We make cleaning machines and sell them through dealers, mostly to hospitals, schools and stations. The dealers keep asking for a mobile robot that sprays disinfectant mist along a mapped route, so that nobody has to walk the corridors with a sprayer. The liquid is weak hypochlorous acid. It should carry 12 litres, put out 1.5 litres an hour and last a six-hour shift on 24 V, at 150 W on average. The mist should leave at least 0.9 m above the floor, toward both sides, and staff should be able to re-aim it without tools. They pick the route on a touch screen, standing, and a 40 N push at the screen mustn't topple the robot.

It has to turn on the spot in small lifts: 650 mm across at most, 1.4 m tall, and 70 kg empty so that two people and a ramp get it into a van. Speed is up to 0.8 m/s. Expect 1:12 ramps, 8 mm door sills, damp floors and open stairs, which it must not drive down. It needs an emergency stop to ISO 13850, and staff must be able to push it out of the way even with a flat battery. It charges itself at the dock we already sell: 24 V, 12 A, two contacts centred 110 and 133 mm above the floor, an infrared beacon at 171 mm. Five hours on the dock is the limit.

Plan for 120 a year. A dealer's technician should have everything wet out of the machine in ten minutes with hand tools, and a spill while filling must not reach the electronics. I'd like to build it for about 4,000 euros, with no more than 20,000 euros of tooling in total.

The designer's answer:

**What the corridor asks of it**

From the drawn sizes I estimate 64 kg empty, so 76 kg with 12 litres. That is only an estimate, and I work the load cases at 75 kg, or 736 N. A 1:12 ramp then pulls back with 736/12 = 61 N, and rolling adds some 15 N. Six hours at 150 W take 900 Wh.

The screen has to stand about 1.2 m up on a base under 650 mm wide. Heavy things therefore go low, and the battery and liquid sit aft to balance the column and head.

**Making fog on 150 watts**

Boiling 1.5 litres an hour would take at least 940 W. Three 20 mm ultrasonic discs do it with 80 W. They want a steady depth of liquid, so a small pump lifts 0.3 l/min, twelve times what is used, and a standpipe 35 mm above the atomiser returns the rest to the reservoir. A sealed 60 mm fan blows air past a baffle and so drives the fog up a 68 mm riser and out of two tubes that rise at 34 degrees to either side. The outlet turns by hand on an O-ring.

The tanks, pipes and hoses that carry the liquid are HDPE, PP, PA12, PVC, stainless 316 or fluoroelastomer. The acid can pit 316 and attack PA12, so both must first be soaked in it at the buyer's strength.

**Wet behind, dry in front**

A tank built into the body would save a housing, but the technician would then dismantle the robot to clean it. I put tanks, pump, atomiser and outlet in one unit that slides into a sheet-steel cradle. A steel bulkhead separates it from the column, where its controller sits.

The reservoir is 236 x 196 x 310 mm with 4 mm walls. Its inside plan of about 420 cm² needs 286 mm of depth for 12 litres, and there are 298 mm up to the overflow's mouth. A funnel under the lid catches what is poured beside the neck. An overflow pipe and the gutters of the drip tray lead to a pipe that runs down through the base and empties onto the floor. The scanner deck overhangs the skirts by 1 mm, so it drips outside them. The camera window stands 0.5 mm further out still, so its joint with the deck must be sealed.

**Turning in a lift**

With driven wheels 200 mm behind the centre, a 560 mm base would sweep a circle of 960 mm. I put them on the centre line, 430 mm apart, with four castors round them, so the robot turns in a circle of less than 580 mm.

Six wheels on a stiff frame would leave the driven ones hanging in a dip. Each driven wheel therefore slides 10 mm up or down on two 12 mm shafts. Two springs of 2.8 N/mm, squeezed by 23 mm, press it down with about 130 N, and its own weight adds 35 N. That makes 330 N on the two tyres. The tyre stands 56 mm outside the shafts, so each carrier has bushes 83 mm apart. They see 165 x 56/83 = 111 N at each end and lose 33 N to friction at a coefficient of 0.15.

**Torque, grip and brakes**

| Case | Needed at the floor | Available |
|---|---|---|
| 1:12 ramp | 76 N | 143 N from two motors at 5 N m on 70 mm radius |
| Holding on the ramp | 61 N | 114 N from two 4 N m brakes |
| Castor pair up an 8 mm sill | 203 N x 0.87 + 15 N rolling = 192 N | 286 N at peak torque; grip 330 x 0.7 = 231 N dry, 330 x 0.35 = 115 N damp |

Direct-drive 5.5 inch hub motors cover this without a gearbox. At 0.8 m/s they turn at 109 rpm, and they can do 200. On a damp floor the sill needs a run-up.

The brakes close when power goes. A button on the column opens both while it is held. With a flat battery, a latching lever on each brake does it.

**Stairs and the red button**

Eight cliff sensors under the tub look outward and 20 degrees down. They meet the floor 388 mm from the centre, about 220 mm ahead of the trailing front castors. Braking with the motors' rated 143 N stops 75 kg from 0.8 m/s in 168 mm. On a damp floor grip allows 115 N, and the stop takes 209 mm before any reaction time.

The stop button has two normally closed contacts, each with its own relay, and the relays lie in series. The driver brakes first. Half a second later the relays cut drives and mist, and the brakes clamp.

**Battery and dock**

Lead-acid at 35 Wh/kg would weigh 31 kg for 1,080 Wh and take the robot to 87 kg. A 24 V, 45 Ah lithium pack weighs 7.6 kg. Two brass strips, 90 x 15 mm, stand 2.5 mm proud of the rear skirt at the dock's contact heights, with the infrared eye above them.

**Shells and frames without big moulds**

Injection moulds for shells this size would swallow the tooling budget, and 120 sets a year would never pay them back.

- Tub, top cover, head shell and handle cups are vacuum-formed ABS.
- Skirts and mist housing are 3 mm ABS, laser-cut flat and bent hot. That asks for single curves and straight seams.
- Reservoir and mist chamber are rotationally moulded HDPE. Their heights vary, so a foam pad, a sponge gasket and a loose filler spout take up the difference.
- The base's decks are laser-cut 4.76 mm plate with tapped holes: steel for the floor, aluminium above it.
- The cradle is 1.52 mm steel, bent and welded, with a floor and a head plate of 3.04 mm.
- Wheel carriers are milled, posts turned, and the outlet and sensor holders sintered in nylon powder.

**Bought parts and the harness**

I buy motors with brakes, castors, battery, motor driver, computer, scanner, camera, sonars, screen, pump, fan and atomiser. The scanner looks through a 27 mm slot round the base, with the slot's posts behind the 240 degrees that the robot uses.

The harness climbs through one plastic duct into the column. Each motor lead hangs in a bow that takes up the wheel's travel. All wiring to the mist unit passes one 16-pole drawer connector with a floating socket, so sliding the unit in connects it. The liquid hoses stay inside the unit.

**Building it and getting back in**

The base goes together upward from the floor plate: castor mounts, guide shafts, wheels, battery, decks, shells. The welded cradle is bolted on with six M6 screws. The mist unit is built on the bench and slides in from behind, and six screws with lock nuts pin it.

To remove it, the technician drains it through a valved coupling in its side, backs off the six screws and pulls it out by its handles. The battery comes out backward once the rear skirt, held by two thumb screws, and one bracket are off.

**Check against the brief**

- 12 litres: met as drawn, with 12.5 at the overflow's mouth; the first moulded tank must be measured. 1.5 l/h: the atomiser's rating; output at the tubes to be tested.
- Six hours: met on paper, 900 of 1,080 Wh, if the mean stays at 150 W, which counts on mist for 70% of the time; to be tested. Constant mist adds 0.3 x 101 W and empties the pack, and one worn to 80% holds only 864 Wh. The buyer has to confirm the 70%, and the pack's reserve has to be worked out.
- Outlet height: met, the tips are about 1.0 m up against 0.9 m, one to each side, and turn by hand.
- 40 N push: missed. The worst case is backward on an empty robot just after reversing, with the rear castors turned under. They then stand 136 mm behind the centre, and the mass has rocked back some 25 mm. Reckoned light, at 55 kg, it topples at about 540 N x 0.11 m / 1.2 m = 49 N, with an estimated centre of mass, still to be tested. The front castors already lift at about 25 N, and the robot rocks. That is the price of sprung drive wheels on a small base. The 9 N left may not catch that swing, so the rear castors must stand 35 mm further aft, on a heavier base 636 mm long: 540 x 0.145 / 1.2 = 65 N. Floor plate, decks, tub and skirts are round and full to the rim, so their longer form has to be worked out, with the dock contacts and cliff sensors that move with it.
- Size: met, 557 x 566 mm against 650 and 1,265 mm tall against 1,400, and still met with the base 636 mm long. Turning on the spot: met as drawn. That base, 35 mm longer at each end, would sweep 2 x (286 + 35) = 642 of the 650 mm, which its drawing must confirm.
- 70 kg: not shown. 64 kg are estimated and the longer base adds about 5 kg, which leaves only 1 kg, so decks or cradle may have to get lighter, and the first robot must be weighed. Full, that makes 64 + 5 + 12 = 81 kg, 6 kg over the load cases, which must be worked again once it is weighed.
- 0.8 m/s: met, at 109 of 200 rpm. 1:12 ramp: met dry, 82 of 143 N at 81 kg. Damp, bush friction can cut the grip to (330 - 2 x 33) x 0.35 = 92 N, too close on an estimated coefficient: to be tested, and the spring force worked out.
- 8 mm sill: to be tested dry. Peak torque is enough, but friction in the guide bushes can use up the 39 N of spare grip. The longer base leaves none of it, a miss from standstill even when dry: with the rear castors further aft the front pair carries about 17 N more, and at 81 kg another 29 N, and 46 x 0.87 = 40 N. It needs larger castor wheels, still to be worked out. From standstill on a damp floor: missed. Where the tyres slip, the computer backs off and takes a run-up; its speed is to be tested.
- Stairs: to be tested. On a dry, level floor the stop takes 168 of the 220 mm, which leaves 65 ms to react. On damp floors, or braking down a ramp with the rated torque, 220 mm is too little at 0.8 m/s, so routes near stairs need a lower speed. The computer caps it at 0.4 m/s there: down a damp ramp, 6 J / (115 - 61) N = 111 mm. With only 92 N of grip and 81 kg, though, it is 6.5 J / (92 - 66) N = 250 mm, so on ramps the cap must be lower.
- ISO 13850: the circuit is laid out for it. On the white panel the red button would lack its yellow background, so a yellow disc of 60 mm lies under its collar; assessment still to be done.
- Pushing with a flat battery: missed. The levers' tips hang about 30 mm above the floor beside the tyres, some 80 mm in from the tub's edge, so staff have to kneel and reach under the robot. Latched open, it can also run away on a ramp. Cables must lead both levers, without latches, to one sprung handle on the column. Their run past the wheels' 20 mm of travel, the pull that they need and the handle's place have to be worked out.
- Dock: contact and beacon heights met, at 110, 133 and 171 mm. The buyer must say whether its charging voltage, less the diodes' drop, suits a lithium pack. Recharge: the robot itself keeps an estimated 1.6 of the 12 A, and 37.5 Ah at 10.4 A is 3.6 hours, a little over four with the taper; to be tested.
- Wet parts out in ten minutes: to be tested.
- Spills: led past the electronics in column and base, but the display's board is inside the mist unit, where liquid that runs down the wall would reach it. A splash hood of 3 mm ABS, bent hot to an arch, therefore roofs the board and reaches 8 mm past it, and the leads come in from below; to be tested with water. An overfill ends on the floor under the robot. As a wet floor is a slip hazard, a float must sound an alarm before the overflow runs, fed straight from the battery so that it also works while the robot is stopped or switched off: missed. Only 12 mm of level lie between 12 litres and the overflow, and all 16 poles of the drawer connector are taken, so the float's height and its wiring have to be worked out.
- 4,000 euros and 20,000 euros of tooling: not costed; parts and moulds must be priced before release. Flat-cut and hot-bent shells, laser-cut decks and bought hub motors serve both.

**Tipping, rolling away, overfilling and door sills**

The model that follows doesn't yet have the longer base with its rear castors further aft, the cables from the brake levers to one handle, the overfill alarm, or larger castor wheels. All four hold up its release.

design.py (build123d, millimetres) builds the pieces and their assembly, and ends with product, the parts list, where each made piece names the folder of its shop programs. Its other words: bodies: what moves as one, the first standing still; joins: how the copies of a body hold; joints: a tree, each at 0 in the pose drawn; holds_by: the pair that keeps a setting, or hand, or load; lifts_off: kept on by its weight, or free to be pulled out; stops: copies that meet at the end of a range; rolls: how it runs on the floor; springs: their two ends; cables: drawn only; order: each copy with the way it comes from, and how far; show: about six seconds of the product at work; comes_out: pulls right out; along: threaded on before the wire is fixed; carries: the load of its use; yearly: how many are made in a year; spec: the ratings, loads, sizes and flows of such a product; drives: what moves each axis; tools: tool points with their payload. Part 1 of 5:

FILE: design.py
"""Mist disinfection robot: a round two-wheel base, a welded cradle with a lift-out mist unit, and a touch screen on a neck."""

import math

from build123d import *

# The robot drives toward +y and docks toward -y. A bearing is an angle from +y toward +x.

# ---- stock
THIN, SHEET, LIGHT, STOUT, PLATE, HEAVY = 1.21, 1.52, 1.9, 3.04, 4.76, 7.94  # metal sheet and plate
SKIN = 3  # ABS and acrylic sheet
CLEAR = {3: 3.4, 4: 4.5, 5: 5.5, 6: 6.6, 8: 9}  # clearance holes
PITCH = {3: 0.5, 4: 0.7, 5: 0.8, 6: 1, 8: 1.25}
CORE = {3: 2.5, 4: 3.3, 5: 4.2, 6: 5, 8: 6.8}  # tap drills
CLINCH = {4: (5.4, 7.9, 2), 6: (8.7, 11, 4)}  # self-clinching nuts: shank, body, height
STANDOFF_FLATS = {3: 5.5, 4: 7}
SUNK_HEAD = 2.24  # ISO 10642 head, in diameters
EDGE = 0.5  # lead-in chamfer
POINT = 140  # drill point
DRAFT = 3  # thermoformed walls

# ---- wheels and suspension
WHEEL_D, WHEEL_W, TRACK = 140, 46, 430  # 5.5 inch hub motor
AXLE_Z = WHEEL_D / 2
AXLE_D, AXLE_FLAT, AXLE_OUT, AXLE_BORE = 16, 7, 73, 8
RIM_D, AIR_GAP_D, STACK_W, HUB_D, HUB_OUT = 116, 100, 24, 42, 27
MOTOR_BEARING = (17, 35, 10)  # 6003
BRAKE_D, BRAKE_OUT, BRAKE_DISC, BRAKE_GAP = 84, 41, (74, 2), 0.2  # on the motor's inner side
LEVER_R, LEVER_W, LEVER_T, LEVER_RING, LEVER_OUT, LEVER_DROOP, LEVER_THROW = 78, 10, 4, 92, 36, 30, 18  # the brake's hand release, the last two in degrees
TRAVEL = 10  # each way
GUIDE_X, GUIDE_Y, GUIDE_D, GUIDE_L = 159, 44, 12, 125
BUMP_D, BUMP_T = 20, 4
CARRIER_T, CARRIER_L, CARRIER_H, LUG_W, CAP_PITCH, CAP_GAP = 28, 116, 24, 48, 32, 0.3
SLIDER_D, SLIDER_BORE, SLIDER_PRESS, SLIDER_COLLAR, SLIDER_SEAT = 20, 13, 0.05, (28, 3), 12  # the guide sleeves
MOUTH_PLAY, MOUTH_DROP = 0.4, 1.5
SPRING_D, SPRING_WIRE, SPRING_COILS, SPRING_FREE = 27.5, 2.5, 9, 104  # 2.8 N/mm and 65 N each as fitted, which presses a tyre down with 166 N
SEAT_D, SEAT_T, SEAT_BORE = 28, 2, 12.3
CASTOR_AT, CASTOR_ROOM, CASTOR_WINDOW = ((125, 174), (143, -161)), 99, 63  # front and rear, where the battery just passes between them; the openings in tub and floor plate
MOUNT_FEET, MOUNT_RIM, MOUNT_SPACER_D = ((41, 0), (-22, 41), (-22, -41)), 9, 15.875  # a castor's mount stands over its window, x outward
CLIP_AT = (122, 52)  # holds a hub motor's lead under the equipment deck

# ---- base frame
BASE_R = 277.5
FLOOR_Z, FLOOR_R = 70, 264
FLOOR_TOP = FLOOR_Z + PLATE
WHEEL_BAY, LUG_BAY = (171, 152), (116, 54)  # inner edge and length of the notches
POST_D, FRAME_POST_L, FRAME_POST_AT = 22.225, 230, (200, 105)
POST_THREAD = 18
SLOT_POST_L, SLOT_POST_STEP, SLOT_POST_NECK = 57, 27, 16
SLOT_POSTS = [(x * side, y) for x, y in ((180, 45), (160, -150)) for side in (1, -1)]  # behind the scanner's 240 degree fan
SHELF_Z, SHELF, SHELF_TONGUE = FLOOR_TOP + GUIDE_L, (352, 130), (210, 205)  # the tongue's width and reach
DECK_Z, DECK_R = FLOOR_TOP + FRAME_POST_L, BASE_R + 1  # the deck roofs the skirts, and drips outside them
DECK_TOP = DECK_Z + PLATE
RING_FLOOR_Z, TOP_DECK_Z, TOP_DECK_R = DECK_TOP + SLOT_POST_STEP, DECK_TOP + SLOT_POST_L, BASE_R
TOP_DECK_TOP = TOP_DECK_Z + PLATE
SPACER_D, SPACER_L = 19.05, 15
DUCT_Y, DUCT_D, DUCT_BORE, DUCT_COLLAR, DUCT_SPIGOT = 108, 40, 34, 44.45, 4
RING_LEAD_AT, CLIFF_LEAD_AT, SMALL_GROMMET = (125, -120), (-32, 85), (10, 6)  # hole and bore
GLAND_D, GLAND_PITCH = 12, 1.5  # M12 x 1.5
SPILL_AT, SPILL_D, SPILL_WALL, SPILL_L, SPILL_HOLE, SPILL_GROMMET = (-80, 29), 28.575, 1.6, 325, 30, (36, 27.6)  # leads spills through the base to the floor
CARRIER_Z = FLOOR_TOP + BUMP_T + TRAVEL + 1  # over the lower bush's flange
CARRIER_TOP = CARRIER_Z + CARRIER_H
SLIDER_TOP = SHELF_Z - SEAT_T - BUMP_T - TRAVEL - 1  # under the upper bush's flange
SPRING_Z = CARRIER_TOP + SLIDER_COLLAR[1]
SPRING_L = SHELF_Z - SEAT_T - SPRING_Z

# ---- base shells
TUB_Z, TUB_H, TUB_R, TUB_ROUND, TUB_WALL = 57, 88, 274, 11, 3
TUB_OPEN_R, TUB_STANDOFF, TUB_STUD = 238, 10, 4.5  # the studs end inside the floor plate, on which the battery slides
TUB_NOTCH_ANGLE, TUB_NOTCH_Z = 52, FLOOR_TOP  # behind the rear skirt, for the battery and the charging contacts
CLIFF_R, CLIFF_BEARINGS, CLIFF_TILT = 247, (18, 54, 116, 158), 20  # on each side; they see the floor on a radius of 390, outside every wheel
CLIFF_EYE, CLIFF_DEEP, CLIFF_POD, CLIFF_LEAD_HOLE = (9, 9), 12, (14, 8), 8  # a sensor's face, outward and down from its holder's middle
HOLDER, HOLDER_OUT, HOLDER_FIX, HOLDER_PIN = (38, 20, 2.5), 2, 14, 4.2  # a tub screw holds one end and a pin clocks the other
BUMPER, BUMPER_Z, BUMPER_ARC, BUMPER_LEAD = (15, 25), 83, 130, (10, 5)  # safety edge; its lead's bearing and hole
SKIRT_TOP, SKIRT_HEM, SKIRT_RISE, SEAM = DECK_Z, 71, 32, 0.5  # the hem rises by SKIRT_RISE from the dock side to the axles
SKIRTS = {"Front": (-60, 60), "Right": (60, 120), "Left": (240, 300), "Rear": (120, 240)}  # four panels, from seam to seam
TAB_R, TAB_W, TAB_DEEP, TAB_T, TAB_INSERT, TAB_INSET = 262, 44, 24, 8, 5, 15  # the last in degrees from a seam
STRIP_L, STRIP_H, STRIP_PROUD, STRIP_Z = 90, 15, 2.5, (110, 133)
TONGUE_L, STRIP_PITCH, STRIP_CARRIER, STRIP_CARRIER_T = 70, 44, (100, 48), 5
POLE_L, POLE_STUD, POLE_HOLE = 10, 6, 9.5  # brass posts that take the current past the carrier
STRIP_BACK = math.sqrt((BASE_R - SKIN) ** 2 - (STRIP_CARRIER[0] / 2) ** 2)
EYE_D, EYE_HOLE, EYE_DEEP, EYE_Z = 13, 10, 16, 171
SONAR_W, SONAR_H, SONAR_LIP, SONAR_DEEP, SONAR_Z, SONARS = 48, 26, 3, 20, 228, (-40, 0, 40)
WINDOW_T, WINDOW_OUTLINE = 1.5, ((104, 0), (104, -4), (76, -19), (42, -44), (0, -52))  # half of it, down from the skirt's top edge
CAMERA, CAMERA_Y, CAMERA_LENS, CAMERA_LENS_D, CAMERA_FIX = (96, 24, 36), 255, 30, 12, 60
CAMERA_Z = DECK_Z - CAMERA[2] / 2
LED_R, LED_W, LED_T = 243, 10, 2
RING_TABS, RING_GAP = (-50, 50), 2  # sponge tape fills the gap under the top deck
COVER_R, COVER_H, COVER_ROUND, COVER_WALL, COVER_SCREW_Z, COVER_SCREWS = 272, 14.6, 6, 2.8, 4.8, range(0, 360, 90)
BLOCK, BLOCK_PITCH, BLOCK_R = (24, 12.7, 9.525), 15, 262
SEAL_T, SEAL_W, SEAL_HUG = 3, 8, 1  # seals of self-adhesive closed-cell EPDM sponge

# ---- equipment in the base
BATTERY, BATTERY_Y, BATTERY_LEAD, BATTERY_BUS_X = (220, 170, 114), -78, (78, 89), 98  # aft, against the weight of column and head
BRACKET_W, BRACKET_LIP, BRACKET_FOOT, BRACKET_FIX = 100, 25, 26, (35, 101)
BATTERY_GRIP_X, BATTERY_GRIP = -80, (32, 96, 10)  # its pull handle's reach, height and thickness
RAIL_Y, RAIL_L, RAIL_H, RAIL_FIX = -62, 64, 30, (126, 22)
BATTERY_PAD, BATTERY_SQUEEZE = (20, 90, 5), 1.6
DRIVER, DRIVER_Y, DRIVER_FIX = (150, 97, 31), 172, (70, 35)
DRIVER_PLUGS = {"left": (-48, -34), "supply": (-16, -34), "bus": (16, -34), "right": (48, -34), "run": (-48, 0), "brakes": (-16, 0), "bumper": (48, 0)}
COMPUTER, COMPUTER_X, COMPUTER_FIX = (150, 110, 48), 30, (84, 40)
COMPUTER_FRONT = {"cliff": -62, "screen": -40, "link": -30, "sound": -20, "scanner": 0, "bus": 20, "camera": 40, "sonar": 60}  # sockets along x
COMPUTER_BACK = {"supply": -55, "sense": -35, "eye": 0, "battery": 60}
PORT_Z = 18
CONVERTER, CONVERTER_X, CONVERTER_FIX, CONVERTER_LEADS = (58, 64, 24), -128, 39, 14
SCANNER_Y, SCANNER_BASE, SCANNER_HEAD, SCANNER_FIX, SCANNER_SUNK = 178, (60, 60, 44), (54, 48, 39), 22, 9
SCANNER_Z = DECK_Z - SCANNER_SUNK - SCANNER_BASE[2]
HANGER_W, HANGER_FOOT, HANGER_FIX = 76, 22, (52, 18)
BOARD_T = 1.6
POWER_BOARD, POWER_Y, POWER_FIX = (190, 100), -150, [(x, y) for x in (-90, 0, 90) for y in (-45, 45)]
POWER_PLUGS = {"battery": (-78, 22), "drives": (78, 22), "charge": (-78, -33), "switch": (-50, -36), "ring": (-34, -36), "stop": (-18, -36), "sense": (14, -36),
               "run": (32, -36), "converter": (48, -36), "mist": (74, -33), "brakes": (32, 42), "release": (-20, 42)}
BOARD_LIFT = 10

# ---- cradle, column and neck
TOWER_Z = TOP_DECK_TOP + SPACER_L
TOWER_FLOOR = TOWER_Z + STOUT
TOWER_X, TOWER_TOE, TOWER_BACK, BULKHEAD_Y = 135, -216, 168, 53
SHOULDER_Z, FLARE_ANGLE, FLARE_R, NECK_X, NECK_Y, NECK_Z = 912, 50, 115, 61, 103, 1028
CHEEK_TOP = 909
CHEEK_EDGE = ((TOWER_TOE, 448), (-132, 550), (-69, 665), (-35, 780), (-18, CHEEK_TOP))
FLANGE_IN, FLANGE_TOP, RELIEF, WELD_GAP = 66, 895, 2.5, 0.45
GUSSET_Y, GUSSET_DROP = 72, 22
VENT_Y, VENT_Z, VENT_RINGS, VENT_PITCH, VENT_D = 104, (532, 656), 4, 6, 2.5
MEMBRANE_D, MEMBRANE_T = 62, 0.3  # behind the lower vents; the speakers close the upper ones
BAR_H, BAR_T, BAR_ROUND, BAR_END, BAR_TIP = 19.05, 9.525, 2, 103, 12
BARS = {"upper": (899, 120), "middle": (835, 127), "lower": (771, 138)}  # height and length
BAR_FIX, BAR_THREAD = (14, 72), 5.5  # from the bar's square end
CLAMP_PROUD, CLAMP_NUT = 10, (10, 5.2)  # a clamp screw's head over its bar; its lock nut, ISO 4032
PANEL_SCREWS = [(x, 443 + 144 * k) for k in range(4) for x in (-78, 78)] + [(0, 950)]
BRACE_H = 24
STOP_Z, STOP_HOLE = 875, 22.3  # IEC 60947-5-1, 22 mm
STOP_DISC = (60, 0.5)  # the button's yellow background, under its collar
SWITCH_AT, SWITCH_HOLE = (110, 440), 20
RELEASE_AT, RELEASE_HOLE = (135, 835), 16.2  # the brake release, under the thumb of a hand that pushes the column
MIST_BOARD, MIST_BOARD_Z, MIST_BOARD_FIX = (100, 110), 690, (45, 50)
MIST_PLUGS = {"supply": (-26, -44), "atomiser": (0, -44), "link": (24, -44), "display": (-27, 44), "probe": (-6, 44), "pump": (11, 44), "fan": (27, 44)}
STEP_UP_Z, CLINCH_STANDOFF = 500, (4.2, 10)
DOCK_X, DOCK, DOCK_NOSE, DOCK_FOOT = -72.5, (40, 26, 22), (34, 8, 14), (17, 3)  # the mist unit's drawer connector
DOCK_FIX, PLUG_FIX, DOCK_ROOM = 31, 13, 3  # the socket's and the plug's screws; room round the socket, which floats by 2
DOCK_HUG = 1  # how far the socket spreads its seal on each side
DOCK_FACE, DOCK_BACK, DOCK_WINDOW = 121, 11, (46, 27)  # its face from the unit's axis, its depth behind the flange, its way through the housing

# ---- head
HEAD_Y, HEAD_Z, HEAD_TILT = 128, 1169, 31  # middle of its underside
HEAD_W, HEAD_L, HEAD_CORNER, HEAD_ROUND, HEAD_WALL = 318, 220, 12, 5, 2.7
HEAD_FIX, HEAD_STANDOFF = (142, 93), 25
HEAD_FRAME_WAIST, HEAD_FRAME_TIP, HEAD_FRAME_HOLE = (72, 48), 9, 38
HEAD_FRAME_TOP = HEAD_WALL + PLATE
SHELL_H = HEAD_FRAME_TOP + HEAD_STANDOFF
BEZEL_T, BEZEL_ROUND, BEZEL_LIP = 15, 3, 3
SCREEN_VIEW, SCREEN_Y = (217, 136), 17  # 10.1 inch
SCREEN, SCREEN_BOX, SCREEN_GASKET = (232, 151, 10.6), (120, 70, 12), 2  # the clamps squeeze the gasket by 0.6
SCREEN_CLAMP, SCREEN_CLAMP_FIX = (24, 130), (124, 52)
HEAD_PLATE_Y, HEAD_PLATE_FIX, HEAD_LEAD_Y, NECK_GROMMET = (-62, 41), [(x, y) for x in (-44, 44) for y in (-14, 28)], 10, (20, 15)

# ---- mist unit; heights from its underside, x and y from its axis
UNIT_Y, UNIT_W, UNIT_L, UNIT_CORNER, UNIT_TAPER = -83, 260, 266, 35, 1.2
TRAY_LIP, TRAY_FLOOR, TRAY_T, SLIP, LEAD_IN = 6, 9, 15, 0.3, 1.5
GUTTERS, GUTTER_R = ((184, 250), (244, 120)), 8  # round the reservoir, to the drain
UNIT_SEAM, UNIT_RIM = 182, 519
LID_T, LID_SPIGOT, LID_INSET = 15, 8, 1.5
LID_Z = UNIT_RIM - LID_SPIGOT
UNIT_PINCH = 2 * (UNIT_RIM - UNIT_SEAM) * math.tan(math.radians(UNIT_TAPER))
TOWER_BOLTS = [(x, y) for y in (UNIT_Y - 70, UNIT_Y + 82, 125) for x in (-116, 116)]
BOLT_GROOVE = (12, 4)  # the unit slides in over the bolts' heads, and only this way round
PIN_HOLE = 8  # the clamp screws' tips enter the housing
HANDLE, HANDLE_Z = (142, 35), 479
CUP_DEEP, CUP_WALL, CUP_FLANGE, CUP_DRAFT, CUP_ROUND = 16, 1.6, (164, 52), 5, 4
LENS_D, LENS_T, DISPLAY_Z, SENSOR_Z = 126, 2, 102, 211
DISPLAY_HOLE, DISPLAY_BOARD_D, DISPLAY_FIX, DISPLAY_LIFT = 86, 116, 36, 12
DISPLAY_PLUGS = {"link": (-9, -46), "sensor": (12, -46)}  # their leads come from below, so that drops fall off them
HOOD_R, HOOD_DEEP = 62, 22  # the splash hood over the display's board
BELT_W, BELT_T, BELT_GLUE, BELT_PLAY = 7, 12, 0.15, 0.7
SENSOR_TAB = (24, 46)
INLET_SLOT, INLET_SLOTS, INLET_ROWS = (6, 22), range(-30, 80, 12), 30  # one row on each side of the collar's seam
TIE_D, TIE_NECK, TIE_AT = 12.7, 9.5, (100, 104)
TIE_SLEEVE_WALL, TIE_SHORT = 1.2, 1  # the posts end short of the lid, so that its screws clamp the sleeves on the mist deck
TANK, TANK_CORNER, TANK_ROUND, TANK_WALL = (236, 196, 310), 35, 15, 4  # 12 litres at the gauge's last tick, 12.5 at the overflow
TANK_TOP = TRAY_FLOOR + TANK[2]
DRAIN_AT, DRAIN_D, DRAIN_ACCESS = (40, 40), 21, 32  # on the right side
DRAIN_TAIL, DIP_D, DIP_WALL, DIP_RISE, DIP_GAP = 28, 10, 1, 1.5, 2  # the dip tube ends DIP_GAP over the floor
OVERFLOW_D, OVERFLOW_WALL, OVERFLOW_R, OVERFLOW_DIP, OVERFLOW_END = 19.05, 1.5, 38, 8, 2
SUMP_D = 22  # the tray's drain, round the overflow pipe's end
PIPE_GROMMET, HOSE_GROMMET, OVERFLOW_GROMMET = (28, 20.6), (16, 11.3), (25, 17.8)  # hole and bore
PAD, PAD_SQUEEZE = (44, 66, 10), 3  # holds the reservoir down with some 50 N, whatever the heights of the two moulded tanks
CHAMBER, CHAMBER_AT, CHAMBER_CORNER, CHAMBER_ROUND, CHAMBER_WALL = (154, 176, 110), (15, 34), 18, 8, 5
CHAMBER_OPEN, CHAMBER_OPEN_R, CHAMBER_FIX = (122, 140), 20, (62, 73)
CHAMBER_Z = TANK_TOP + PAD[2] - PAD_SQUEEZE
GASKET_T, GASKET_SQUEEZE = 3, 1  # closed-cell EPDM sponge; a washer on each rivet nut ends the squeeze
MIST_DECK, MIST_DECK_Z = (230, 244, 10), CHAMBER_Z + CHAMBER[2] + GASKET_T - GASKET_SQUEEZE
MIST_DECK_TOP = MIST_DECK_Z + MIST_DECK[2]
DECK_LEAD_AT, DECK_LEAD_D, ATOMISER_LEAD_AT = (-25, -88), 20, (54, 36)
FAN_Y, FAN_THROAT = 74, 57
ATOMISER, ATOMISER_Y, ATOMISER_FIX, DISC_D, DISC_PITCH, LIQUID = (80, 54, 38), 0, 26, 20, 25, 35  # its three fountains rise in the riser
BAFFLE_W, BAFFLE_Y, BAFFLE_LIP, BAFFLE_WINDOW = 80, 38, 18, (60, 44)
BAFFLE_Z = CHAMBER_Z + CHAMBER_WALL + 3
LEVEL_Z = BAFFLE_Z + THIN + ATOMISER[2] + LIQUID
STANDPIPE_AT, STANDPIPE_D, STANDPIPE_BORE, STANDPIPE_COLLAR, STANDPIPE_TAIL, WEEP_D = (12, 62), 22, 16, (28, 3), 32, 1.5
RETURN_WALL, RETURN_IN, RETURN_GAP = 1.5, 12, 6  # the return tube ends under the liquid, which keeps the fan's air in
PUMP_X, PUMP_PORTS, PUMP_FIX, PUMP_W, PUMP_FOOT = 56, (0, -68), (18, -88), 30, 3  # delivery and suction
PUMP_RING, PUMP_RING_SEAT = (17, 2), (21, 1.5)
HOSE_D, HOSE_BORE, HOSE_END, SPOUT_L = 12, 8, 22, 50
PROBE_AT, PROBE_D = (0, -66), 22
GAUGE_AT, GAUGE_HEAD, GAUGE_GAP = (-85, -3), (34, 7), 4  # flush in the lid beside the filler; its stem ends GAUGE_GAP over the reservoir's floor
GAUGE_DIAL, GAUGE_GLASS, GAUGE_SWEEP, GAUGE_TICKS = (29, 4), 1.5, 270, 7  # a tick for each two litres
FILLER_AT, FILLER_D, FILLER_BORE, FILLER_SPIGOT, FILLER_TOP = (-76, -62), 38.1, 30, (34, 10), 496
WELL_D, WELL_DEEP, WELL_WALL, WELL_FLOOR, WELL_PILOT = 72, 22, 2, 3, 3  # the funnel under the lid
FUNNEL_SPOUT, FUNNEL_BORE, FUNNEL_MOUTH = (28.5, 20), 24.5, (1, 3)
KNOB_D, KNOB_T, KNOB_STEM, PLUG_FLANGE = 32, 5, 14, 2  # sunk in the funnel, flush with the lid
RISER_D, RISER_BORE, RISER_SPIGOT, RISER_MOUTH, RISER_PLAY, RISER_RING = 76, 68, 72, 1, 0.4, (73, 2)
OUTLET_D, OUTLET_T, OUTLET_SUNK = 88, 4, 2.5
OUTLET_SPIGOT, OUTLET_BORE, OUTLET_PLAY, OUTLET_RING = 18, 58, 0.4, (63, 3)
GUARD_GAP, GUARD_T, GUARD_LEG = 9, 2, (8, 3)  # splash guard, 85 over the liquid
TUBE_ANGLE, TUBE_VERTEX, TUBE_D, TUBE_WALL, TUBE_TIP = 34, 11, 22.225, 1.6, 196  # the tubes' axes meet TUBE_VERTEX under the lid's top
SLEEVE_D, SLEEVE_L, SOCKET_L, SOCKET_PLAY = 27, 100, 25, 0.4
LID_TOP = LID_Z + LID_T
DOCK_Z = MIST_DECK_TOP + DOCK[2] / 2

# ---- swivel castor, from its data sheet
CASTOR_D = 65  # wheel diameter
CASTOR_W = 25  # tread width
CASTOR_H = 90  # total height, floor to plate top
CASTOR_PL = 60  # plate length
CASTOR_PW = 60  # plate width
CASTOR_PT = 2  # plate thickness
CASTOR_HX = 48  # bolt holes apart, along the plate's length
CASTOR_HY = 48  # bolt holes apart, along its width
CASTOR_HOLE = 6.5  # bolt hole
CASTOR_OFF = 25  # axle behind the swivel axis
CASTOR_HUB = 29  # hub length, between the fork's legs
CASTOR_AXLE = 6  # axle bolt
CASTOR_T = 2  # fork sheet thickness
CASTOR_RACE = 40  # diameter of the swivel bearing
CASTOR_RH = 8  # height of the swivel bearing

# ---- flanged composite bush, from its data sheet
BUSH_BORE = 12  # shaft diameter
BUSH_OD = 14  # housing bore
BUSH_PRESS = 0.06  # oversize, for an H7 bore
BUSH_PLAY = 0.03  # over its bore, once it is pressed in
BUSH_L = 12  # length in all, flange included
BUSH_FLANGE = 20  # flange diameter
BUSH_T = 1  # flange thickness
BUSH_CH = 0.6  # length of the 20 degree lead-in outside

# ---- P-clip, from its data sheet
P_CLIP_D = 6  # diameter of the cable that it holds
P_CLIP_W = 12  # width of the steel band
P_CLIP_T = 0.8  # thickness of the band
P_CLIP_LINER = 1.5  # thickness of the rubber under the band
P_CLIP_BEND = 1.5  # inner radius of the upper leg's bend
P_CLIP_HOLE = 5.3  # screw hole
P_CLIP_HX = 11.5  # from the cable's axis to the screw
P_CLIP_END = 17.5  # from the cable's axis to the legs' end
P_CLIP_RUN = 4.0  # straight rubber on the lower leg
P_CLIP_ARC = 275  # how far the rubber goes round the loop
P_CLIP_WIDE = 14.4  # width over the rubber

# ---- ring terminal, from its data sheet
TERMINAL_HOLE = 4.3  # hole in the ring
TERMINAL_B = 8.5  # ring's outer diameter
TERMINAL_T = 0.8  # ring thickness
TERMINAL_F = 7  # from the screw's axis to the barrel
TERMINAL_BARREL = 4  # barrel's outer diameter
TERMINAL_BARREL_L = 4.8  # barrel length

# ---- spring lock washer, from its data sheet
SPRING_WASHER_OD = 7.6  # outer diameter, greatest
SPRING_WASHER_S = 0.9  # thickness, pressed flat
SPRING_WASHER_B = 1.5  # width of the section

# ---- knurled thumb screw, from its data sheet
THUMB_SCREW_D = 4  # thread diameter, major
THUMB_SCREW_L = 12  # length under the collar
THUMB_SCREW_HEAD = 16  # head diameter
THUMB_SCREW_K = 3.5  # height of the knurled disc
THUMB_SCREW_H = 9.5  # height over the seat, with the collar
THUMB_SCREW_COLLAR = 8  # collar diameter
THUMB_SCREW_N = 46  # grooves of the knurl

# ---- rivet nut, from its data sheet
RIVET_NUT_HOLE = 7  # hole in the wall
RIVET_NUT_BODY = 6.9  # body diameter
RIVET_NUT_HEAD = 10  # head diameter
RIVET_NUT_HT = 1  # head thickness
RIVET_NUT_L = 15.5  # whole length before setting
RIVET_NUT_TL = 5.5  # threaded length, at the far end
RIVET_NUT_NECK = 5.6  # bore of the thin-walled neck

# ---- axial fan, from its data sheet
FAN_S = 60  # side of the square frame
FAN_T = 38  # depth of the frame
FAN_P = 50  # pitch of the four screw holes
FAN_HOLE = 4.3  # screw hole
FAN_FL = 4  # thickness of each of the two flanges
FAN_BORE = 57  # air duct's inner diameter
FAN_HUB = 30  # rotor hub's diameter
FAN_BLADES = 5  # blades
FAN_ARMS = 4  # struts that hold the motor
FAN_ARM = 12  # depth of the struts
FAN_WIRE = 1.4  # lead's outer diameter

# ---- emergency stop button, from its data sheet
STOP_D = 22  # threaded body in the hole
STOP_COLLAR = 29.5  # collar diameter
STOP_COLLAR_H = 11  # collar height
STOP_HEAD = 30  # mushroom head diameter
STOP_HEAD_H = 19  # head height
STOP_RISE = 39  # head's top above the panel, without a key
STOP_TRAVEL = 5  # travel to the latch
STOP_KEY_D = 0  # lock barrel in the head, 0 for twist release
STOP_PANEL = 2  # panel thickness that it is drawn for
STOP_MAX_PANEL = 5  # thickest panel
STOP_NUT = 29  # fixing ring diameter
STOP_NUT_H = 6  # fixing ring height
STOP_DEEP = 47  # depth behind the panel's front, without solder tabs
STOP_BLOCK_W = 10  # width of one contact block
STOP_BLOCK_L = 38  # length of the contact blocks
STOP_BLOCKS = 2  # contact blocks side by side
STOP_SCREW = 5.5  # head of a terminal screw, turned from behind (0: solder tabs)
STOP_TERM_W = 0  # solder tab's width (0: screw terminals)
STOP_TERM_T = 0  # solder tab's thickness
STOP_TERM_L = 0  # solder tab's length

# ---- loudspeaker, from its data sheet
SPEAKER_D = 57  # outside diameter
SPEAKER_H = 17  # depth over all
SPEAKER_RIM = 3.5  # width of the gasket on the rim
SPEAKER_RIM_H = 1  # gasket thickness
SPEAKER_TRAY = 9  # basket depth, rim to floor
SPEAKER_FLOOR = 45  # diameter of the basket's floor
SPEAKER_CUP = 29  # magnet cup diameter
SPEAKER_VENT = 6  # vents in the floor

# ---- rocker switch, from its data sheet
ROCKER_HOLE = 20  # hole in the panel
ROCKER_BEZEL = 23  # bezel's diameter
ROCKER_LIP = 2  # bezel's height above the panel
ROCKER_PANEL_MIN = 0.8  # thinnest panel
ROCKER_PANEL_MAX = 2.5  # thickest panel
ROCKER_DEPTH = 14  # body behind the panel's front, without terminals
ROCKER_BALL = 16.6  # rocker's diameter
ROCKER_TIP = 10  # rocker's tilt to either side
ROCKER_TABS = [(0, -3.5), (0, 3.5)]  # terminals' places
ROCKER_TAB = 4.8  # terminals' width
ROCKER_TAB_T = 0.8  # terminals' thickness
ROCKER_TAB_L = 8  # terminals' length

# ---- panel push button, from its data sheet
RELEASE_BARREL = 16  # barrel thread, major diameter
RELEASE_HEAD = 18  # head diameter
RELEASE_HEAD_H = 2  # head height
RELEASE_BUTTON = 12  # button diameter
RELEASE_RAISE = 0.3  # how far the button stands above the head
RELEASE_TRAVEL = 2.5  # button travel
RELEASE_THREAD_L = 15  # threaded length behind the panel's front
RELEASE_DEPTH = 26  # depth behind the panel's front, without the tabs
RELEASE_TABS = [(-4, 0), (0, 0), (4, 0)]  # tabs' places
RELEASE_TAB_L = 7  # tab length
RELEASE_NUT = 18  # nut across flats
RELEASE_NUT_H = 3  # nut height
RELEASE_PANEL = 2  # panel thickness for which the nut is drawn


# ---------------------------------------------------------------- helpers
UP, DOWN = (Align.CENTER, Align.CENTER, Align.MIN), (Align.CENTER, Align.CENTER, Align.MAX)
X, Y, Z = Vector(1, 0, 0), Vector(0, 1, 0), Vector(0, 0, 1)
SIDES = (1, -1)


def tan(degrees):
    return math.tan(math.radians(degrees))


def corners(x, y):
    return [(x * a, y * b) for b in SIDES for a in SIDES]


def polar(radius, bearing):
    return radius * math.sin(math.radians(bearing)), radius * math.cos(math.radians(bearing))


def turned(bearing):
    return Rot(0, 0, -bearing)


def aim(at, way):
    """A place at a point, with its z along way."""
    return Location(Plane(at, z_dir=way))


def holes(points, d):
    with Locations(*points):
        Circle(d / 2, mode=Mode.SUBTRACT)


def drilled(places, d, depth):
    """Holes that go down from each place."""
    with Locations(*places):
        Cylinder(d / 2, depth, align=DOWN, mode=Mode.SUBTRACT)


def tapped(places, d, depth):
    """Blind threads that go down from each place, with the tap drill two pitches deeper."""
    drilled(places, d, depth)
    drilled(places, CORE[d], depth + 2 * PITCH[d])
    with Locations(*places), Locations((0, 0, -depth - 2 * PITCH[d])):
        Cone(0, CORE[d] / 2, CORE[d] / 2 / tan(POINT / 2), align=DOWN, mode=Mode.SUBTRACT)


def sunk(places, d, top):
    """90 degree countersinks from diameter top down to d."""
    with Locations(*places):
        Cone(d / 2, top / 2, (top - d) / 2, align=DOWN, mode=Mode.SUBTRACT)


def bent_strip(points, radii, t):
    """Section of a bent sheet: one skin runs through points, the metal lies to its left, and radii are the bends' inner ones."""
    path = [Vector(p) for p in points]
    lefts = [Z.cross((b - a).normalized()) for a, b in zip(path, path[1:])]
    mitres = [lefts[0], *((a + b) / (1 + a.dot(b)) for a, b in zip(lefts, lefts[1:])), lefts[-1]]
    other = [p + m * t for p, m in zip(path, mitres)]
    with BuildSketch(mode=Mode.PRIVATE) as section:
        Polygon(*path, *other[::-1], align=None)
        for k, r in enumerate(radii, 1):
            inner, outer = (other[k], path[k]) if lefts[k - 1].cross(lefts[k]).Z > 0 else (path[k], other[k])
            for corner, radius in ((inner, r), (outer, r + t)):
                fillet(section.vertices().sort_by_distance(corner)[0], radius)
    return section.sketch


def turned_body(outline):
    """A body of revolution about z from (diameter, z) points."""
    with BuildPart(mode=Mode.PRIVATE) as body:
        with BuildSketch(Plane.XZ):
            Polygon(*[(d / 2, z) for d, z in outline], align=None)
        revolve(axis=Axis.Z)
    return body.part


def rounded_box(size, corner, edge, inset=0):
    """A box on z = 0 with round uprights and edges; inset shrinks it all round."""
    with BuildPart(mode=Mode.PRIVATE) as box:
        with BuildSketch(Plane.XY.offset(inset)):
            RectangleRounded(size[0] - 2 * inset, size[1] - 2 * inset, corner - inset)
        extrude(amount=size[2] - 2 * inset)
        fillet(box.edges().group_by(Axis.Z)[0] + box.edges().group_by(Axis.Z)[-1], edge - inset)
    return box.part


def frustum(w, l, h, corner, taper):
    """A block on z = 0 that narrows upward, with uprights of one radius."""
    with BuildPart(mode=Mode.PRIVATE) as block:
        with BuildSketch():
            Rectangle(w, l)
        extrude(amount=h, taper=taper)
        fillet([e for e in block.edges() if abs(e.tangent_at().Z) > 0.5], corner)
    return block.part


def round_dish(rim_r, h, edge, inset=0, over=0):
    """A drafted round form with its floor on z = 0; inset gives its inside, over carries it on past the rim."""
    with BuildPart(mode=Mode.PRIVATE) as dish:
        with BuildSketch(Plane.XZ) as half:
            foot = rim_r - inset - (h - inset) * tan(DRAFT)
            Polygon((0, inset), (foot, inset), (rim_r - inset + over * tan(DRAFT), h + over), (0, h + over), align=None)
            fillet(half.vertices().sort_by_distance((foot, inset))[0], edge - inset)
        revolve(axis=Axis.Z)
    return dish.part


def square_dish(w, l, h, corner, edge, draft, inset=0, over=0):
    """The same with a rounded rectangle for its rim."""
    lean = 2 * (inset + (h - inset) * tan(draft))
    with BuildPart(mode=Mode.PRIVATE) as dish:
        with Locations((0, 0, inset)):
            add(frustum(w - lean, l - lean, h + over - inset, corner - inset, -draft))
        fillet(dish.edges().group_by(Axis.Z)[0], edge - inset)
    return dish.part


# ---------------------------------------------------------------- base frame
CASTORS = [(x * side, y) for x, y in CASTOR_AT for side in SIDES]
CASTOR_FIX = corners(CASTOR_HX / 2, CASTOR_HY / 2)
CASTOR_HOLES = [(x + a, y + b) for x, y in CASTORS for a, b in CASTOR_FIX]
MOUNT_HOLES = [(x + a * math.copysign(1, x), y + b) for x, y in CASTORS for a, b in MOUNT_FEET]
GUIDES = [(GUIDE_X * a, GUIDE_Y * b) for a in SIDES for b in SIDES]
CLIFFS = [*CLIFF_BEARINGS, *(360 - b for b in CLIFF_BEARINGS[::-1])]
TUB_HOLES, CLIFF_HOLES, PIN_HOLES = ([tuple((turned(b) * Pos(x, CLIFF_R)).position)[:2] for b in CLIFFS] for x in (HOLDER_FIX, 0, -HOLDER_FIX))
BRACKET_HOLES = [(x, BATTERY_Y + y) for x, y in corners(*BRACKET_FIX)] + [(x, RAIL_Y + y) for x, y in corners(*RAIL_FIX)]
DRIVER_HOLES = [(x, DRIVER_Y + y) for x, y in corners(*DRIVER_FIX)]
POWER_HOLES = [(x, POWER_Y + y) for x, y in POWER_FIX]
FLOOR_THREADS = {6: MOUNT_HOLES, 5: BRACKET_HOLES, 4: TUB_HOLES + DRIVER_HOLES}
COMPUTER_HOLES = [(COMPUTER_X + x, y) for x, y in corners(*COMPUTER_FIX)]
CONVERTER_HOLES = [(CONVERTER_X, CONVERTER_FIX * side) for side in SIDES]
CLIP_HOLES = [((CLIP_AT[0] + P_CLIP_HX) * side, CLIP_AT[1]) for side in SIDES]
RING_BEARINGS = [half + b for half in (0, 180) for b in RING_TABS]
RING_HOLES = [polar(TAB_R, b) for b in RING_BEARINGS]
TAB_BEARINGS = [b for first, last in SKIRTS.values() for b in (first + TAB_INSET, last - TAB_INSET)]
TAB_HOLES = [polar(TAB_R, b) for b in TAB_BEARINGS]
HANGER_HOLES = [(x, SCANNER_Y + y) for x, y in corners(*HANGER_FIX)]
CAMERA_HOLES = [(CAMERA_FIX / 2 * side, CAMERA_Y) for side in SIDES]
BLOCK_HOLES = [tuple((turned(b) * Pos(BLOCK_PITCH / 2 * side, BLOCK_R)).position)[:2] for b in COVER_SCREWS for side in SIDES]


def make_floor_plate():
    with BuildPart() as plate:
        with BuildSketch() as plan:
            Circle(FLOOR_R)
            for edge, length in (WHEEL_BAY, LUG_BAY):
                with Locations(*[((edge + FLOOR_R / 2) * side, 0) for side in SIDES]):
                    Rectangle(FLOOR_R, length, mode=Mode.SUBTRACT)
            fillet(plan.vertices(), 4)
            with Locations(*CASTORS):
                RectangleRounded(CASTOR_WINDOW, CASTOR_WINDOW, 6, mode=Mode.SUBTRACT)
            holes(corners(*FRAME_POST_AT), CLEAR[8])
            holes(GUIDES, CLEAR[6])
            holes([SPILL_AT], SPILL_GROMMET[0])
            holes([CLIFF_LEAD_AT], SMALL_GROMMET[0])
            for d, points in FLOOR_THREADS.items():
                holes(points, d)
        extrude(amount=PLATE)
    return plate.part


def make_castor_mount():
    (tip, _), (heel, wide), side = *MOUNT_FEET[:2], CASTOR_PL / 2 + 1
    with BuildPart() as mount:
        with BuildSketch() as plan:
            half = [(tip + MOUNT_RIM, MOUNT_RIM), (side, side), (heel + MOUNT_RIM, wide + MOUNT_RIM), (heel - MOUNT_RIM, wide + MOUNT_RIM)]
            Polygon(*half, *[(x, -y) for x, y in half[::-1]], align=None)
            fillet(plan.vertices(), 6)
            holes(MOUNT_FEET, CLEAR[6])
            holes(CASTOR_FIX, 6)
        extrude(amount=PLATE)
    return mount.part


def spacer(d, length):
    with BuildPart(mode=Mode.PRIVATE) as tube:
        Cylinder(d / 2, length, align=UP)
        chamfer(tube.edges().filter_by(GeomType.CIRCLE), EDGE)
        Hole(CLEAR[6] / 2)
    return tube.part


MOUNT_SPACER_L = CASTOR_H - FLOOR_TOP


def make_castor_spacer():
    return spacer(MOUNT_SPACER_D, MOUNT_SPACER_L)


def post(d, length, thread, depth):
    with BuildPart(mode=Mode.PRIVATE) as bar:
        Cylinder(d / 2, length, align=UP)
        chamfer(bar.edges().filter_by(GeomType.CIRCLE), EDGE)
        tapped([Pos(0, 0, length), Rot(180, 0, 0)], thread, depth)
    return bar.part


def make_frame_post():
    return post(POST_D, FRAME_POST_L, 8, POST_THREAD)


def make_slot_post():
    with BuildPart() as bar:
        Cylinder(POST_D / 2, SLOT_POST_STEP, align=UP)  # its shoulder carries the ring floor
        Cylinder(SLOT_POST_NECK / 2, SLOT_POST_L, align=UP)
        chamfer(bar.edges().group_by(Axis.Z)[0] + bar.edges().group_by(Axis.Z)[-1], EDGE)
        tapped([Pos(0, 0, SLOT_POST_L), Rot(180, 0, 0)], 8, POST_THREAD)
    return bar.part


def make_equipment_deck():
    """Its tongue carries the power board over the battery, with the fuses toward the rear skirt."""
    with BuildPart() as deck:
        with BuildSketch() as plan:
            Rectangle(*SHELF)
            Rectangle(*SHELF_TONGUE, align=(Align.CENTER, Align.MAX))
            fillet(plan.vertices(), 15)
            holes(GUIDES, CLEAR[6])
            holes([SPILL_AT], SPILL_HOLE)
            holes(COMPUTER_HOLES, 4)
            holes(CONVERTER_HOLES + POWER_HOLES, 3)
            holes(CLIP_HOLES, 5)
        extrude(amount=PLATE)
    return deck.part


def make_scanner_deck():
    with BuildPart() as deck:
        with BuildSketch():
            Circle(DECK_R)
            holes(corners(*FRAME_POST_AT) + SLOT_POSTS, CLEAR[8])
            holes(TAB_HOLES + CAMERA_HOLES, CLEAR[4])
            holes(HANGER_HOLES, 4)
            holes([(0, SCANNER_Y)], SCANNER_HEAD[0] + 3)
            holes([(0, DUCT_Y)], DUCT_D + 0.4)
            holes([SPILL_AT], SPILL_HOLE)
            holes([RING_LEAD_AT], GLAND_D)
        extrude(amount=PLATE)
    return deck.part


def make_deck_seal():
    """Stuck on the scanner deck: it covers the hanger's threads and is tight round scanner, duct and spill pipe, so that the deck is a roof over the electronics."""
    (foot, top, high), (x, y) = SCANNER_HEAD, SPILL_AT
    scanner = round(foot - (foot - top) * (SCANNER_SUNK + PLATE + SEAL_T) / high)
    rings = {scanner: (0, SCANNER_Y), DUCT_COLLAR: (0, DUCT_Y), SPILL_D: SPILL_AT}
    with BuildPart() as seal:
        with BuildSketch():
            with Locations((0, SCANNER_Y)):
                RectangleRounded(2 * (HANGER_FIX[0] + SEAL_W), foot + 3 * SEAL_W, SEAL_W)
            with BuildLine(mode=Mode.PRIVATE) as webs:
                Polyline((0, SCANNER_Y), (0, DUCT_Y), (x, y))
            for web in webs.edges():
                SlotCenterPoint(web @ 0.5, web @ 1, 2 * SEAL_W)
            for d, at in rings.items():
                with Locations(at):
                    Circle(d / 2 + SEAL_W)
                holes([at], d - SEAL_HUG)
        extrude(amount=SEAL_T)
    return seal.part


def make_ring_floor():
    with BuildPart() as floor:
        with BuildSketch():
            Circle(BASE_R - 0.5)
            holes(SLOT_POSTS, SLOT_POST_NECK + 0.6)
            holes(RING_HOLES, CLEAR[4] + 1)  # room for the acrylic to grow
            holes([(0, DUCT_Y)], DUCT_COLLAR + 1)
            holes([SPILL_AT], SPILL_HOLE)
            holes([RING_LEAD_AT], SMALL_GROMMET[0])
        extrude(amount=LIGHT)
    return floor.part


def make_top_deck():
    with BuildPart() as deck:
        with BuildSketch():
            Circle(TOP_DECK_R)
            holes(SLOT_POSTS, CLEAR[8])
            holes(TOWER_BOLTS, CLINCH[6][0])
            holes(BLOCK_HOLES, 3)
            holes([(0, DUCT_Y)], DUCT_COLLAR + 1)
            holes([SPILL_AT], SPILL_HOLE)
        extrude(amount=PLATE)
    return deck.part


DUCT_L = TOWER_Z - DECK_TOP - 0.5


def make_cable_duct():
    """Leads the harness through the scanner slot; it is shut in between the scanner deck and the cradle."""
    return turned_body([(DUCT_BORE, -DUCT_SPIGOT), (DUCT_D - 2 * EDGE, -DUCT_SPIGOT), (DUCT_D, EDGE - DUCT_SPIGOT), (DUCT_D, 0), (DUCT_COLLAR, 0), (DUCT_COLLAR, DUCT_L),
                        (DUCT_D, DUCT_L), (DUCT_D, DUCT_L + DUCT_SPIGOT - EDGE), (DUCT_D - 2 * EDGE, DUCT_L + DUCT_SPIGOT), (DUCT_BORE, DUCT_L + DUCT_SPIGOT)])


def make_spill_pipe():
    return ring(SPILL_D, SPILL_D - 2 * SPILL_WALL, SPILL_L)


def make_tower_spacer():
    return spacer(SPACER_D, SPACER_L)


def hat(inside, high, foot, t, width):
    """A hat section along x, with its feet on z = 0."""
    x = inside / 2
    with BuildPart(mode=Mode.PRIVATE) as strap:
        extrude(Plane.XZ * bent_strip([(-x - foot, 0), (-x, 0), (-x, high), (x, high), (x, 0), (x + foot, 0)], [t] * 4, t), width / 2, both=True)
    return strap.part


BRACKET_Y, BRACKET_H = BATTERY[1] / 2 + 0.5, BATTERY[2] + BATTERY_PAD[2] - BATTERY_SQUEEZE


def make_battery_bracket():
    """One at each end; with the rear skirt and the rear bracket off, the battery slides out through the tub's notch."""
    with BuildPart() as bracket:
        extrude(Plane.XZ * bent_strip([(-BRACKET_LIP, BRACKET_H), (0, BRACKET_H), (0, 0), (BRACKET_FOOT, 0)], [LIGHT] * 2, LIGHT), BRACKET_W / 2, both=True)
        drilled([(BRACKET_FIX[1] - BRACKET_Y, BRACKET_FIX[0] * side, LIGHT) for side in SIDES], CLEAR[5] + 0.5, LIGHT)
    return bracket.part


RAIL_X = BATTERY[0] / 2 + 0.5


def make_battery_rail():
    """One at each side: it stops the battery across the robot, and guides it in."""
    with BuildPart() as rail:
        extrude(Plane.XZ * bent_strip([(0, RAIL_H), (0, 0), (BRACKET_FOOT, 0)], [LIGHT], LIGHT), RAIL_L / 2, both=True)
        drilled([(RAIL_FIX[0] - RAIL_X, RAIL_FIX[1] * side, LIGHT) for side in SIDES], CLEAR[5] + 0.5, LIGHT)
    return rail.part


def make_battery_pad():
    with BuildPart() as pad:
        with BuildSketch():
            RectangleRounded(*BATTERY_PAD[:2], 3)
        extrude(amount=BATTERY_PAD[2])
    return pad.part


HANGER_H = DECK_Z - SCANNER_Z


def make_scanner_hanger():
    """Fitted upside down under the scanner deck."""
    with BuildPart() as hanger:
        add(hat(HANGER_W, HANGER_H, HANGER_FOOT, SHEET, SCANNER_BASE[1]))
        drilled([(x, y, SHEET) for x, y in corners(*HANGER_FIX)], CLEAR[4], SHEET)
        drilled([(x, y, HANGER_H + SHEET) for x, y in corners(SCANNER_FIX, SCANNER_FIX)], CLEAR[4], SHEET)
    return hanger.part


# ---------------------------------------------------------------- suspension
LUG_Z, WING_Z, CARRIER_UP = CAP_GAP - AXLE_FLAT, CARRIER_Z - AXLE_Z, CARRIER_TOP - AXLE_Z  # from the axle
CAP_THREAD = 16


def carrier_side():
    """The outline, with the mouth through which the axle drops into its seat."""
    with BuildSketch(Plane.YZ, mode=Mode.PRIVATE) as side:
        half = [(LUG_W / 2, LUG_Z), (LUG_W / 2, WING_Z), (CARRIER_L / 2, WING_Z), (CARRIER_L / 2, CARRIER_UP)]
        Polygon(*half, *[(-y, z) for y, z in half[::-1]], align=None)
        fillet([side.vertices().sort_by_distance((LUG_W / 2 * s, WING_Z))[0] for s in SIDES], 7.5)
        with Locations((0, -AXLE_D - MOUTH_DROP)):
            SlotCenterToCenter(2 * AXLE_D, AXLE_D + MOUTH_PLAY, rotation=90, mode=Mode.SUBTRACT)
    return side.sketch


def make_wheel_carrier():
    """Its origin is on the axle, which lies in the reamed seat with its flat toward the cap."""
    with BuildPart() as carrier:
        extrude(carrier_side(), CARRIER_T / 2, both=True)
        drilled([aim((CARRIER_T / 2, 0, 0), X)], AXLE_D, CARRIER_T)
        drilled([(0, GUIDE_Y * s, CARRIER_UP) for s in SIDES], SLIDER_D, CARRIER_H)
        sunk([(0, GUIDE_Y * s, CARRIER_UP) for s in SIDES], SLIDER_D, SLIDER_D + 2 * EDGE)
        tapped([aim((0, CAP_PITCH / 2 * s, LUG_Z), -Z) for s in SIDES], 6, CAP_THREAD)
    return carrier.part


SLIDER_L = SLIDER_TOP - CARRIER_Z


def make_guide_sleeve():
    """Pressed into the carrier up to its collar, on which the spring stands. Its two bushes are 83 apart against the tyre's 56 of overhang, so it doesn't cock."""
    (collar, high), fit = SLIDER_COLLAR, SLIDER_D + SLIDER_PRESS
    with BuildPart() as sleeve:
        add(turned_body([(SLIDER_BORE, 0), (fit - 2 * EDGE, 0), (fit, EDGE), (fit, CARRIER_H), (collar, CARRIER_H), (collar, CARRIER_H + high), (SLIDER_D, CARRIER_H + high),
                         (SLIDER_D, SLIDER_L - EDGE), (SLIDER_D - 2 * EDGE, SLIDER_L), (SLIDER_BORE, SLIDER_L)]))
        ends = [Pos(0, 0, SLIDER_L), Rot(180, 0, 0)]
        drilled(ends, BUSH_OD, SLIDER_SEAT)
        sunk(ends, BUSH_OD, BUSH_OD + 2 * EDGE)
    return sleeve.part


def make_axle_cap():
    with BuildPart() as cap:
        with BuildSketch():
            RectangleRounded(CARRIER_T, LUG_W, 3)
            holes([(0, CAP_PITCH / 2 * s) for s in SIDES], CLEAR[6])
        extrude(amount=HEAVY)
    return cap.part


def ring(outside, bore, h):
    with BuildPart(mode=Mode.PRIVATE) as washer:
        Cylinder(outside / 2, h, align=UP)
        Hole(bore / 2)
    return washer.part


def make_bump_washer():
    return ring(BUMP_D, GUIDE_D - 0.4, BUMP_T)


def make_wheel_spring():
    return ring(SPRING_D, SPRING_D - 2 * SPRING_WIRE, SPRING_L)


def make_spring_seat():
    """Takes the spring's upper end, which the bump washer centres."""
    return ring(SEAT_D, SEAT_BORE, SEAT_T)


# ---------------------------------------------------------------- base shells
def tub_form(inset=0, over=0):
    return round_dish(TUB_R, TUB_H, TUB_ROUND, inset, over)

def tub_opening():
    with BuildSketch(mode=Mode.PRIVATE) as opening:
        Circle(TUB_OPEN_R)
        RectangleRounded(TRACK + WHEEL_W + 10, WHEEL_D + 8, 12)
        with Locations(*CASTORS):
            Circle(CASTOR_ROOM / 2)
    return opening.sketch


def tub_notch():
    with BuildSketch(mode=Mode.PRIVATE) as notch:
        Circle(TUB_R + 10)
        Circle(TUB_R - 16, mode=Mode.SUBTRACT)
        Polygon((0, 0), *[polar(2 * TUB_R, 180 + TUB_NOTCH_ANGLE / 2 * s) for s in SIDES], align=None, mode=Mode.INTERSECT)
        fillet(notch.vertices(), 7.5)
    return notch.sketch


def tub_radius(z):
    return TUB_R - (TUB_Z + TUB_H - z) * tan(DRAFT)


def make_lower_tub():
    with BuildPart() as tub:
        add(tub_form())
        add(tub_form(TUB_WALL, 1), mode=Mode.SUBTRACT)
        extrude(tub_opening(), 2 * TUB_WALL, mode=Mode.SUBTRACT)
        extrude(Plane.XY.offset(TUB_NOTCH_Z - TUB_Z) * tub_notch(), TUB_H, dir=Z, mode=Mode.SUBTRACT)
        drilled([(x, y, TUB_WALL) for x, y in TUB_HOLES + PIN_HOLES], CLEAR[4], TUB_WALL)
        drilled([(x, y, TUB_WALL) for x, y in CLIFF_HOLES], CLIFF_LEAD_HOLE, TUB_WALL)
        drilled([aim((*polar(TUB_R, BUMPER_LEAD[0]), BUMPER_Z - TUB_Z), (*polar(1, BUMPER_LEAD[0]), 0))], BUMPER_LEAD[1], 3 * TUB_WALL)
    return tub.part


CLIFF_AIM = Location((0, CLIFF_EYE[0], -CLIFF_EYE[1]), (-90 - CLIFF_TILT, 0, 0))


def make_cliff_holder():
    """Under the tub's rim, with y outward."""
    (wide, deep, thick), (pod, long) = HOLDER, CLIFF_POD
    with BuildPart() as holder:
        with Locations(CLIFF_AIM):
            Cylinder(pod / 2, long, align=DOWN)
            Box(pod, pod, long, align=(Align.CENTER, Align.MAX, Align.MAX))
        split(bisect_by=Plane.XY.offset(-1), keep=Keep.BOTTOM)
        with BuildSketch():
            with Locations((0, HOLDER_OUT)):
                RectangleRounded(wide, deep, 4)
        extrude(amount=-thick)
        with Locations((-HOLDER_FIX, 0)):
            Cylinder(HOLDER_PIN / 2, thick, align=UP)
        chamfer(holder.edges().group_by(Axis.Z)[-1], EDGE)
        drilled([CLIFF_AIM], EYE_HOLE + 0.3, CLIFF_DEEP + 1)
        drilled([(HOLDER_FIX, 0, 0)], CLEAR[4], thick)
        drilled([(0, 0, 0)], CLIFF_LEAD_HOLE, thick + 1)
    return holder.part


def on_skirt(bearing, z):
    """The skirt's outer face there: z outward, y up."""
    out = Vector(*polar(1, bearing))
    return Plane(out * BASE_R + Z * z, Z.cross(out), out)


def skirt_panel(name):
    with BuildPart(mode=Mode.PRIVATE) as skirt:
        add(ring(2 * BASE_R, 2 * (BASE_R - SKIN), SKIRT_TOP))
        for bearing, side in zip(SKIRTS[name], SIDES):
            split(bisect_by=Plane((0, 0, 0), z_dir=(*polar(1, bearing + 90 * side), 0)).offset(SEAM / 2))
        split(bisect_by=Plane((0, 0, SKIRT_HEM + SKIRT_RISE), z_dir=(0, -SKIRT_RISE, BASE_R)))
    return skirt.part


def make_right_skirt():
    return skirt_panel("Right")


def make_left_skirt():
    with BuildPart() as skirt:
        add(mirror(skirt_panel("Right"), Plane.YZ, mode=Mode.PRIVATE))
    return skirt.part


def make_front_skirt():
    with BuildPart() as skirt:
        add(skirt_panel("Front"))
        with BuildSketch(*[on_skirt(b, SONAR_Z) for b in SONARS]):
            RectangleRounded(SONAR_W - 2 * SONAR_LIP + 1, SONAR_H - 2 * SONAR_LIP + 1, 3)
        with BuildSketch(on_skirt(0, CAMERA_Z)):
            SlotCenterToCenter(2 * CAMERA_LENS, CAMERA_LENS_D + 8)
        extrude(amount=-4 * SKIN, mode=Mode.SUBTRACT)
    return skirt.part


def make_rear_skirt():
    with BuildPart() as skirt:
        add(skirt_panel("Rear"))
        with BuildSketch(*[on_skirt(180, z) for z in STRIP_Z]):
            Rectangle(TONGUE_L + 0.4, STRIP_H + 0.4)
        with BuildSketch(on_skirt(180, EYE_Z)):
            Circle(EYE_HOLE / 2 + 0.1)
        extrude(amount=-4 * SKIN, mode=Mode.SUBTRACT)
    return skirt.part


def make_skirt_tab():
    """Cemented inside a skirt or a half of the light ring; its origin is the screw's."""
    with BuildPart() as tab:
        with BuildSketch():
            with Locations((0, -TAB_R)):
                Circle(BASE_R - SKIN)
            with Locations((0, BASE_R - SKIN - TAB_R)):
                RectangleRounded(TAB_W, 2 * TAB_DEEP, 6, mode=Mode.INTERSECT)
            holes([(0, 0)], TAB_INSERT)
        extrude(amount=TAB_T)
    return tab.part


def make_camera_window():
    with BuildPart() as window:
        add(ring(2 * (BASE_R + WINDOW_T), 2 * BASE_R, SKIRT_TOP))
        with BuildSketch(on_skirt(0, SKIRT_TOP)):
            with BuildLine():
                Polyline((0, 0), *WINDOW_OUTLINE[:2])
                Spline(*WINDOW_OUTLINE[1:], tangents=((-1, -0.3), (-1, 0)))
                mirror(about=Plane.YZ)
            make_face()
        extrude(amount=BASE_R / 4, both=True, mode=Mode.INTERSECT)
        with BuildSketch(on_skirt(0, CAMERA_Z)):
            with GridLocations(CAMERA_LENS, 0, 3, 1):
                Circle(CAMERA_LENS_D / 2)
        extrude(amount=4 * SKIN, both=True, mode=Mode.SUBTRACT)
    return window.part


STRIP_THREAD, STRIP_FILLET, STRIP_HOLES = 6.2, 3.3, (-STRIP_PITCH / 2, 0, STRIP_PITCH / 2)


def make_charging_strip():
    """Its origin is the middle of the tongue's back; the wings lie on the skirt."""
    with BuildPart() as strip:
        with BuildSketch():
            with Locations((0, STRIP_BACK)):
                Circle(BASE_R + STRIP_PROUD)
                Circle(BASE_R, mode=Mode.SUBTRACT)
            Rectangle(STRIP_L, 40, mode=Mode.INTERSECT)
            Rectangle(TONGUE_L - 2 * STRIP_FILLET, BASE_R - STRIP_BACK + 0.2, align=(Align.CENTER, Align.MAX))
        extrude(amount=STRIP_H / 2, both=True)
        fillet(strip.edges().filter_by(Axis.Z).filter_by(lambda e: abs(e.center().X) < TONGUE_L / 2 and e.center().Y < -1), STRIP_FILLET)
        tapped([aim((x, 0, 0), Y) for x in STRIP_HOLES], 4, STRIP_THREAD)
    return strip.part


STRIP_SCREWS = corners(STRIP_PITCH / 2, (STRIP_Z[1] - STRIP_Z[0]) / 2)
POLES = [(0, y) for _, y in STRIP_SCREWS[::2]]  # upper, lower


def make_strip_carrier():
    with BuildPart() as carrier:
        with BuildSketch():
            RectangleRounded(*STRIP_CARRIER, 3)
            holes(STRIP_SCREWS, CLEAR[4])
            holes(POLES, POLE_HOLE)
        extrude(amount=STRIP_CARRIER_T)
    return carrier.part


RING_H = TOP_DECK_Z - RING_FLOOR_Z - LIGHT - RING_GAP


def make_light_ring():
    """One of two halves."""
    with BuildPart() as half:
        add(ring(2 * BASE_R, 2 * (BASE_R - SKIN), RING_H))
        split(bisect_by=Plane((0, SEAM / 4, 0), z_dir=Y))
    return half.part


def cover_form(inset=0, over=0):
    return round_dish(COVER_R, COVER_H, COVER_ROUND, inset, over)


COVER_HOLES = {21: TOWER_BOLTS, 47: [(0, DUCT_Y)], SPILL_HOLE: [(-SPILL_AT[0], SPILL_AT[1])]}  # round the tower's spacers, the duct and the spill pipe


def make_top_cover():
    """Drawn as it is formed, rim up."""
    with BuildPart() as cover:
        add(cover_form())
        add(cover_form(COVER_WALL, 1), mode=Mode.SUBTRACT)
        for d, points in COVER_HOLES.items():
            drilled([(x, y, COVER_WALL) for x, y in points], d, COVER_WALL)
        drilled([aim((*polar(COVER_R + 1, b), COVER_H - COVER_SCREW_Z), (*polar(1, b), 0)) for b in COVER_SCREWS], CLEAR[3], 6)
    return cover.part
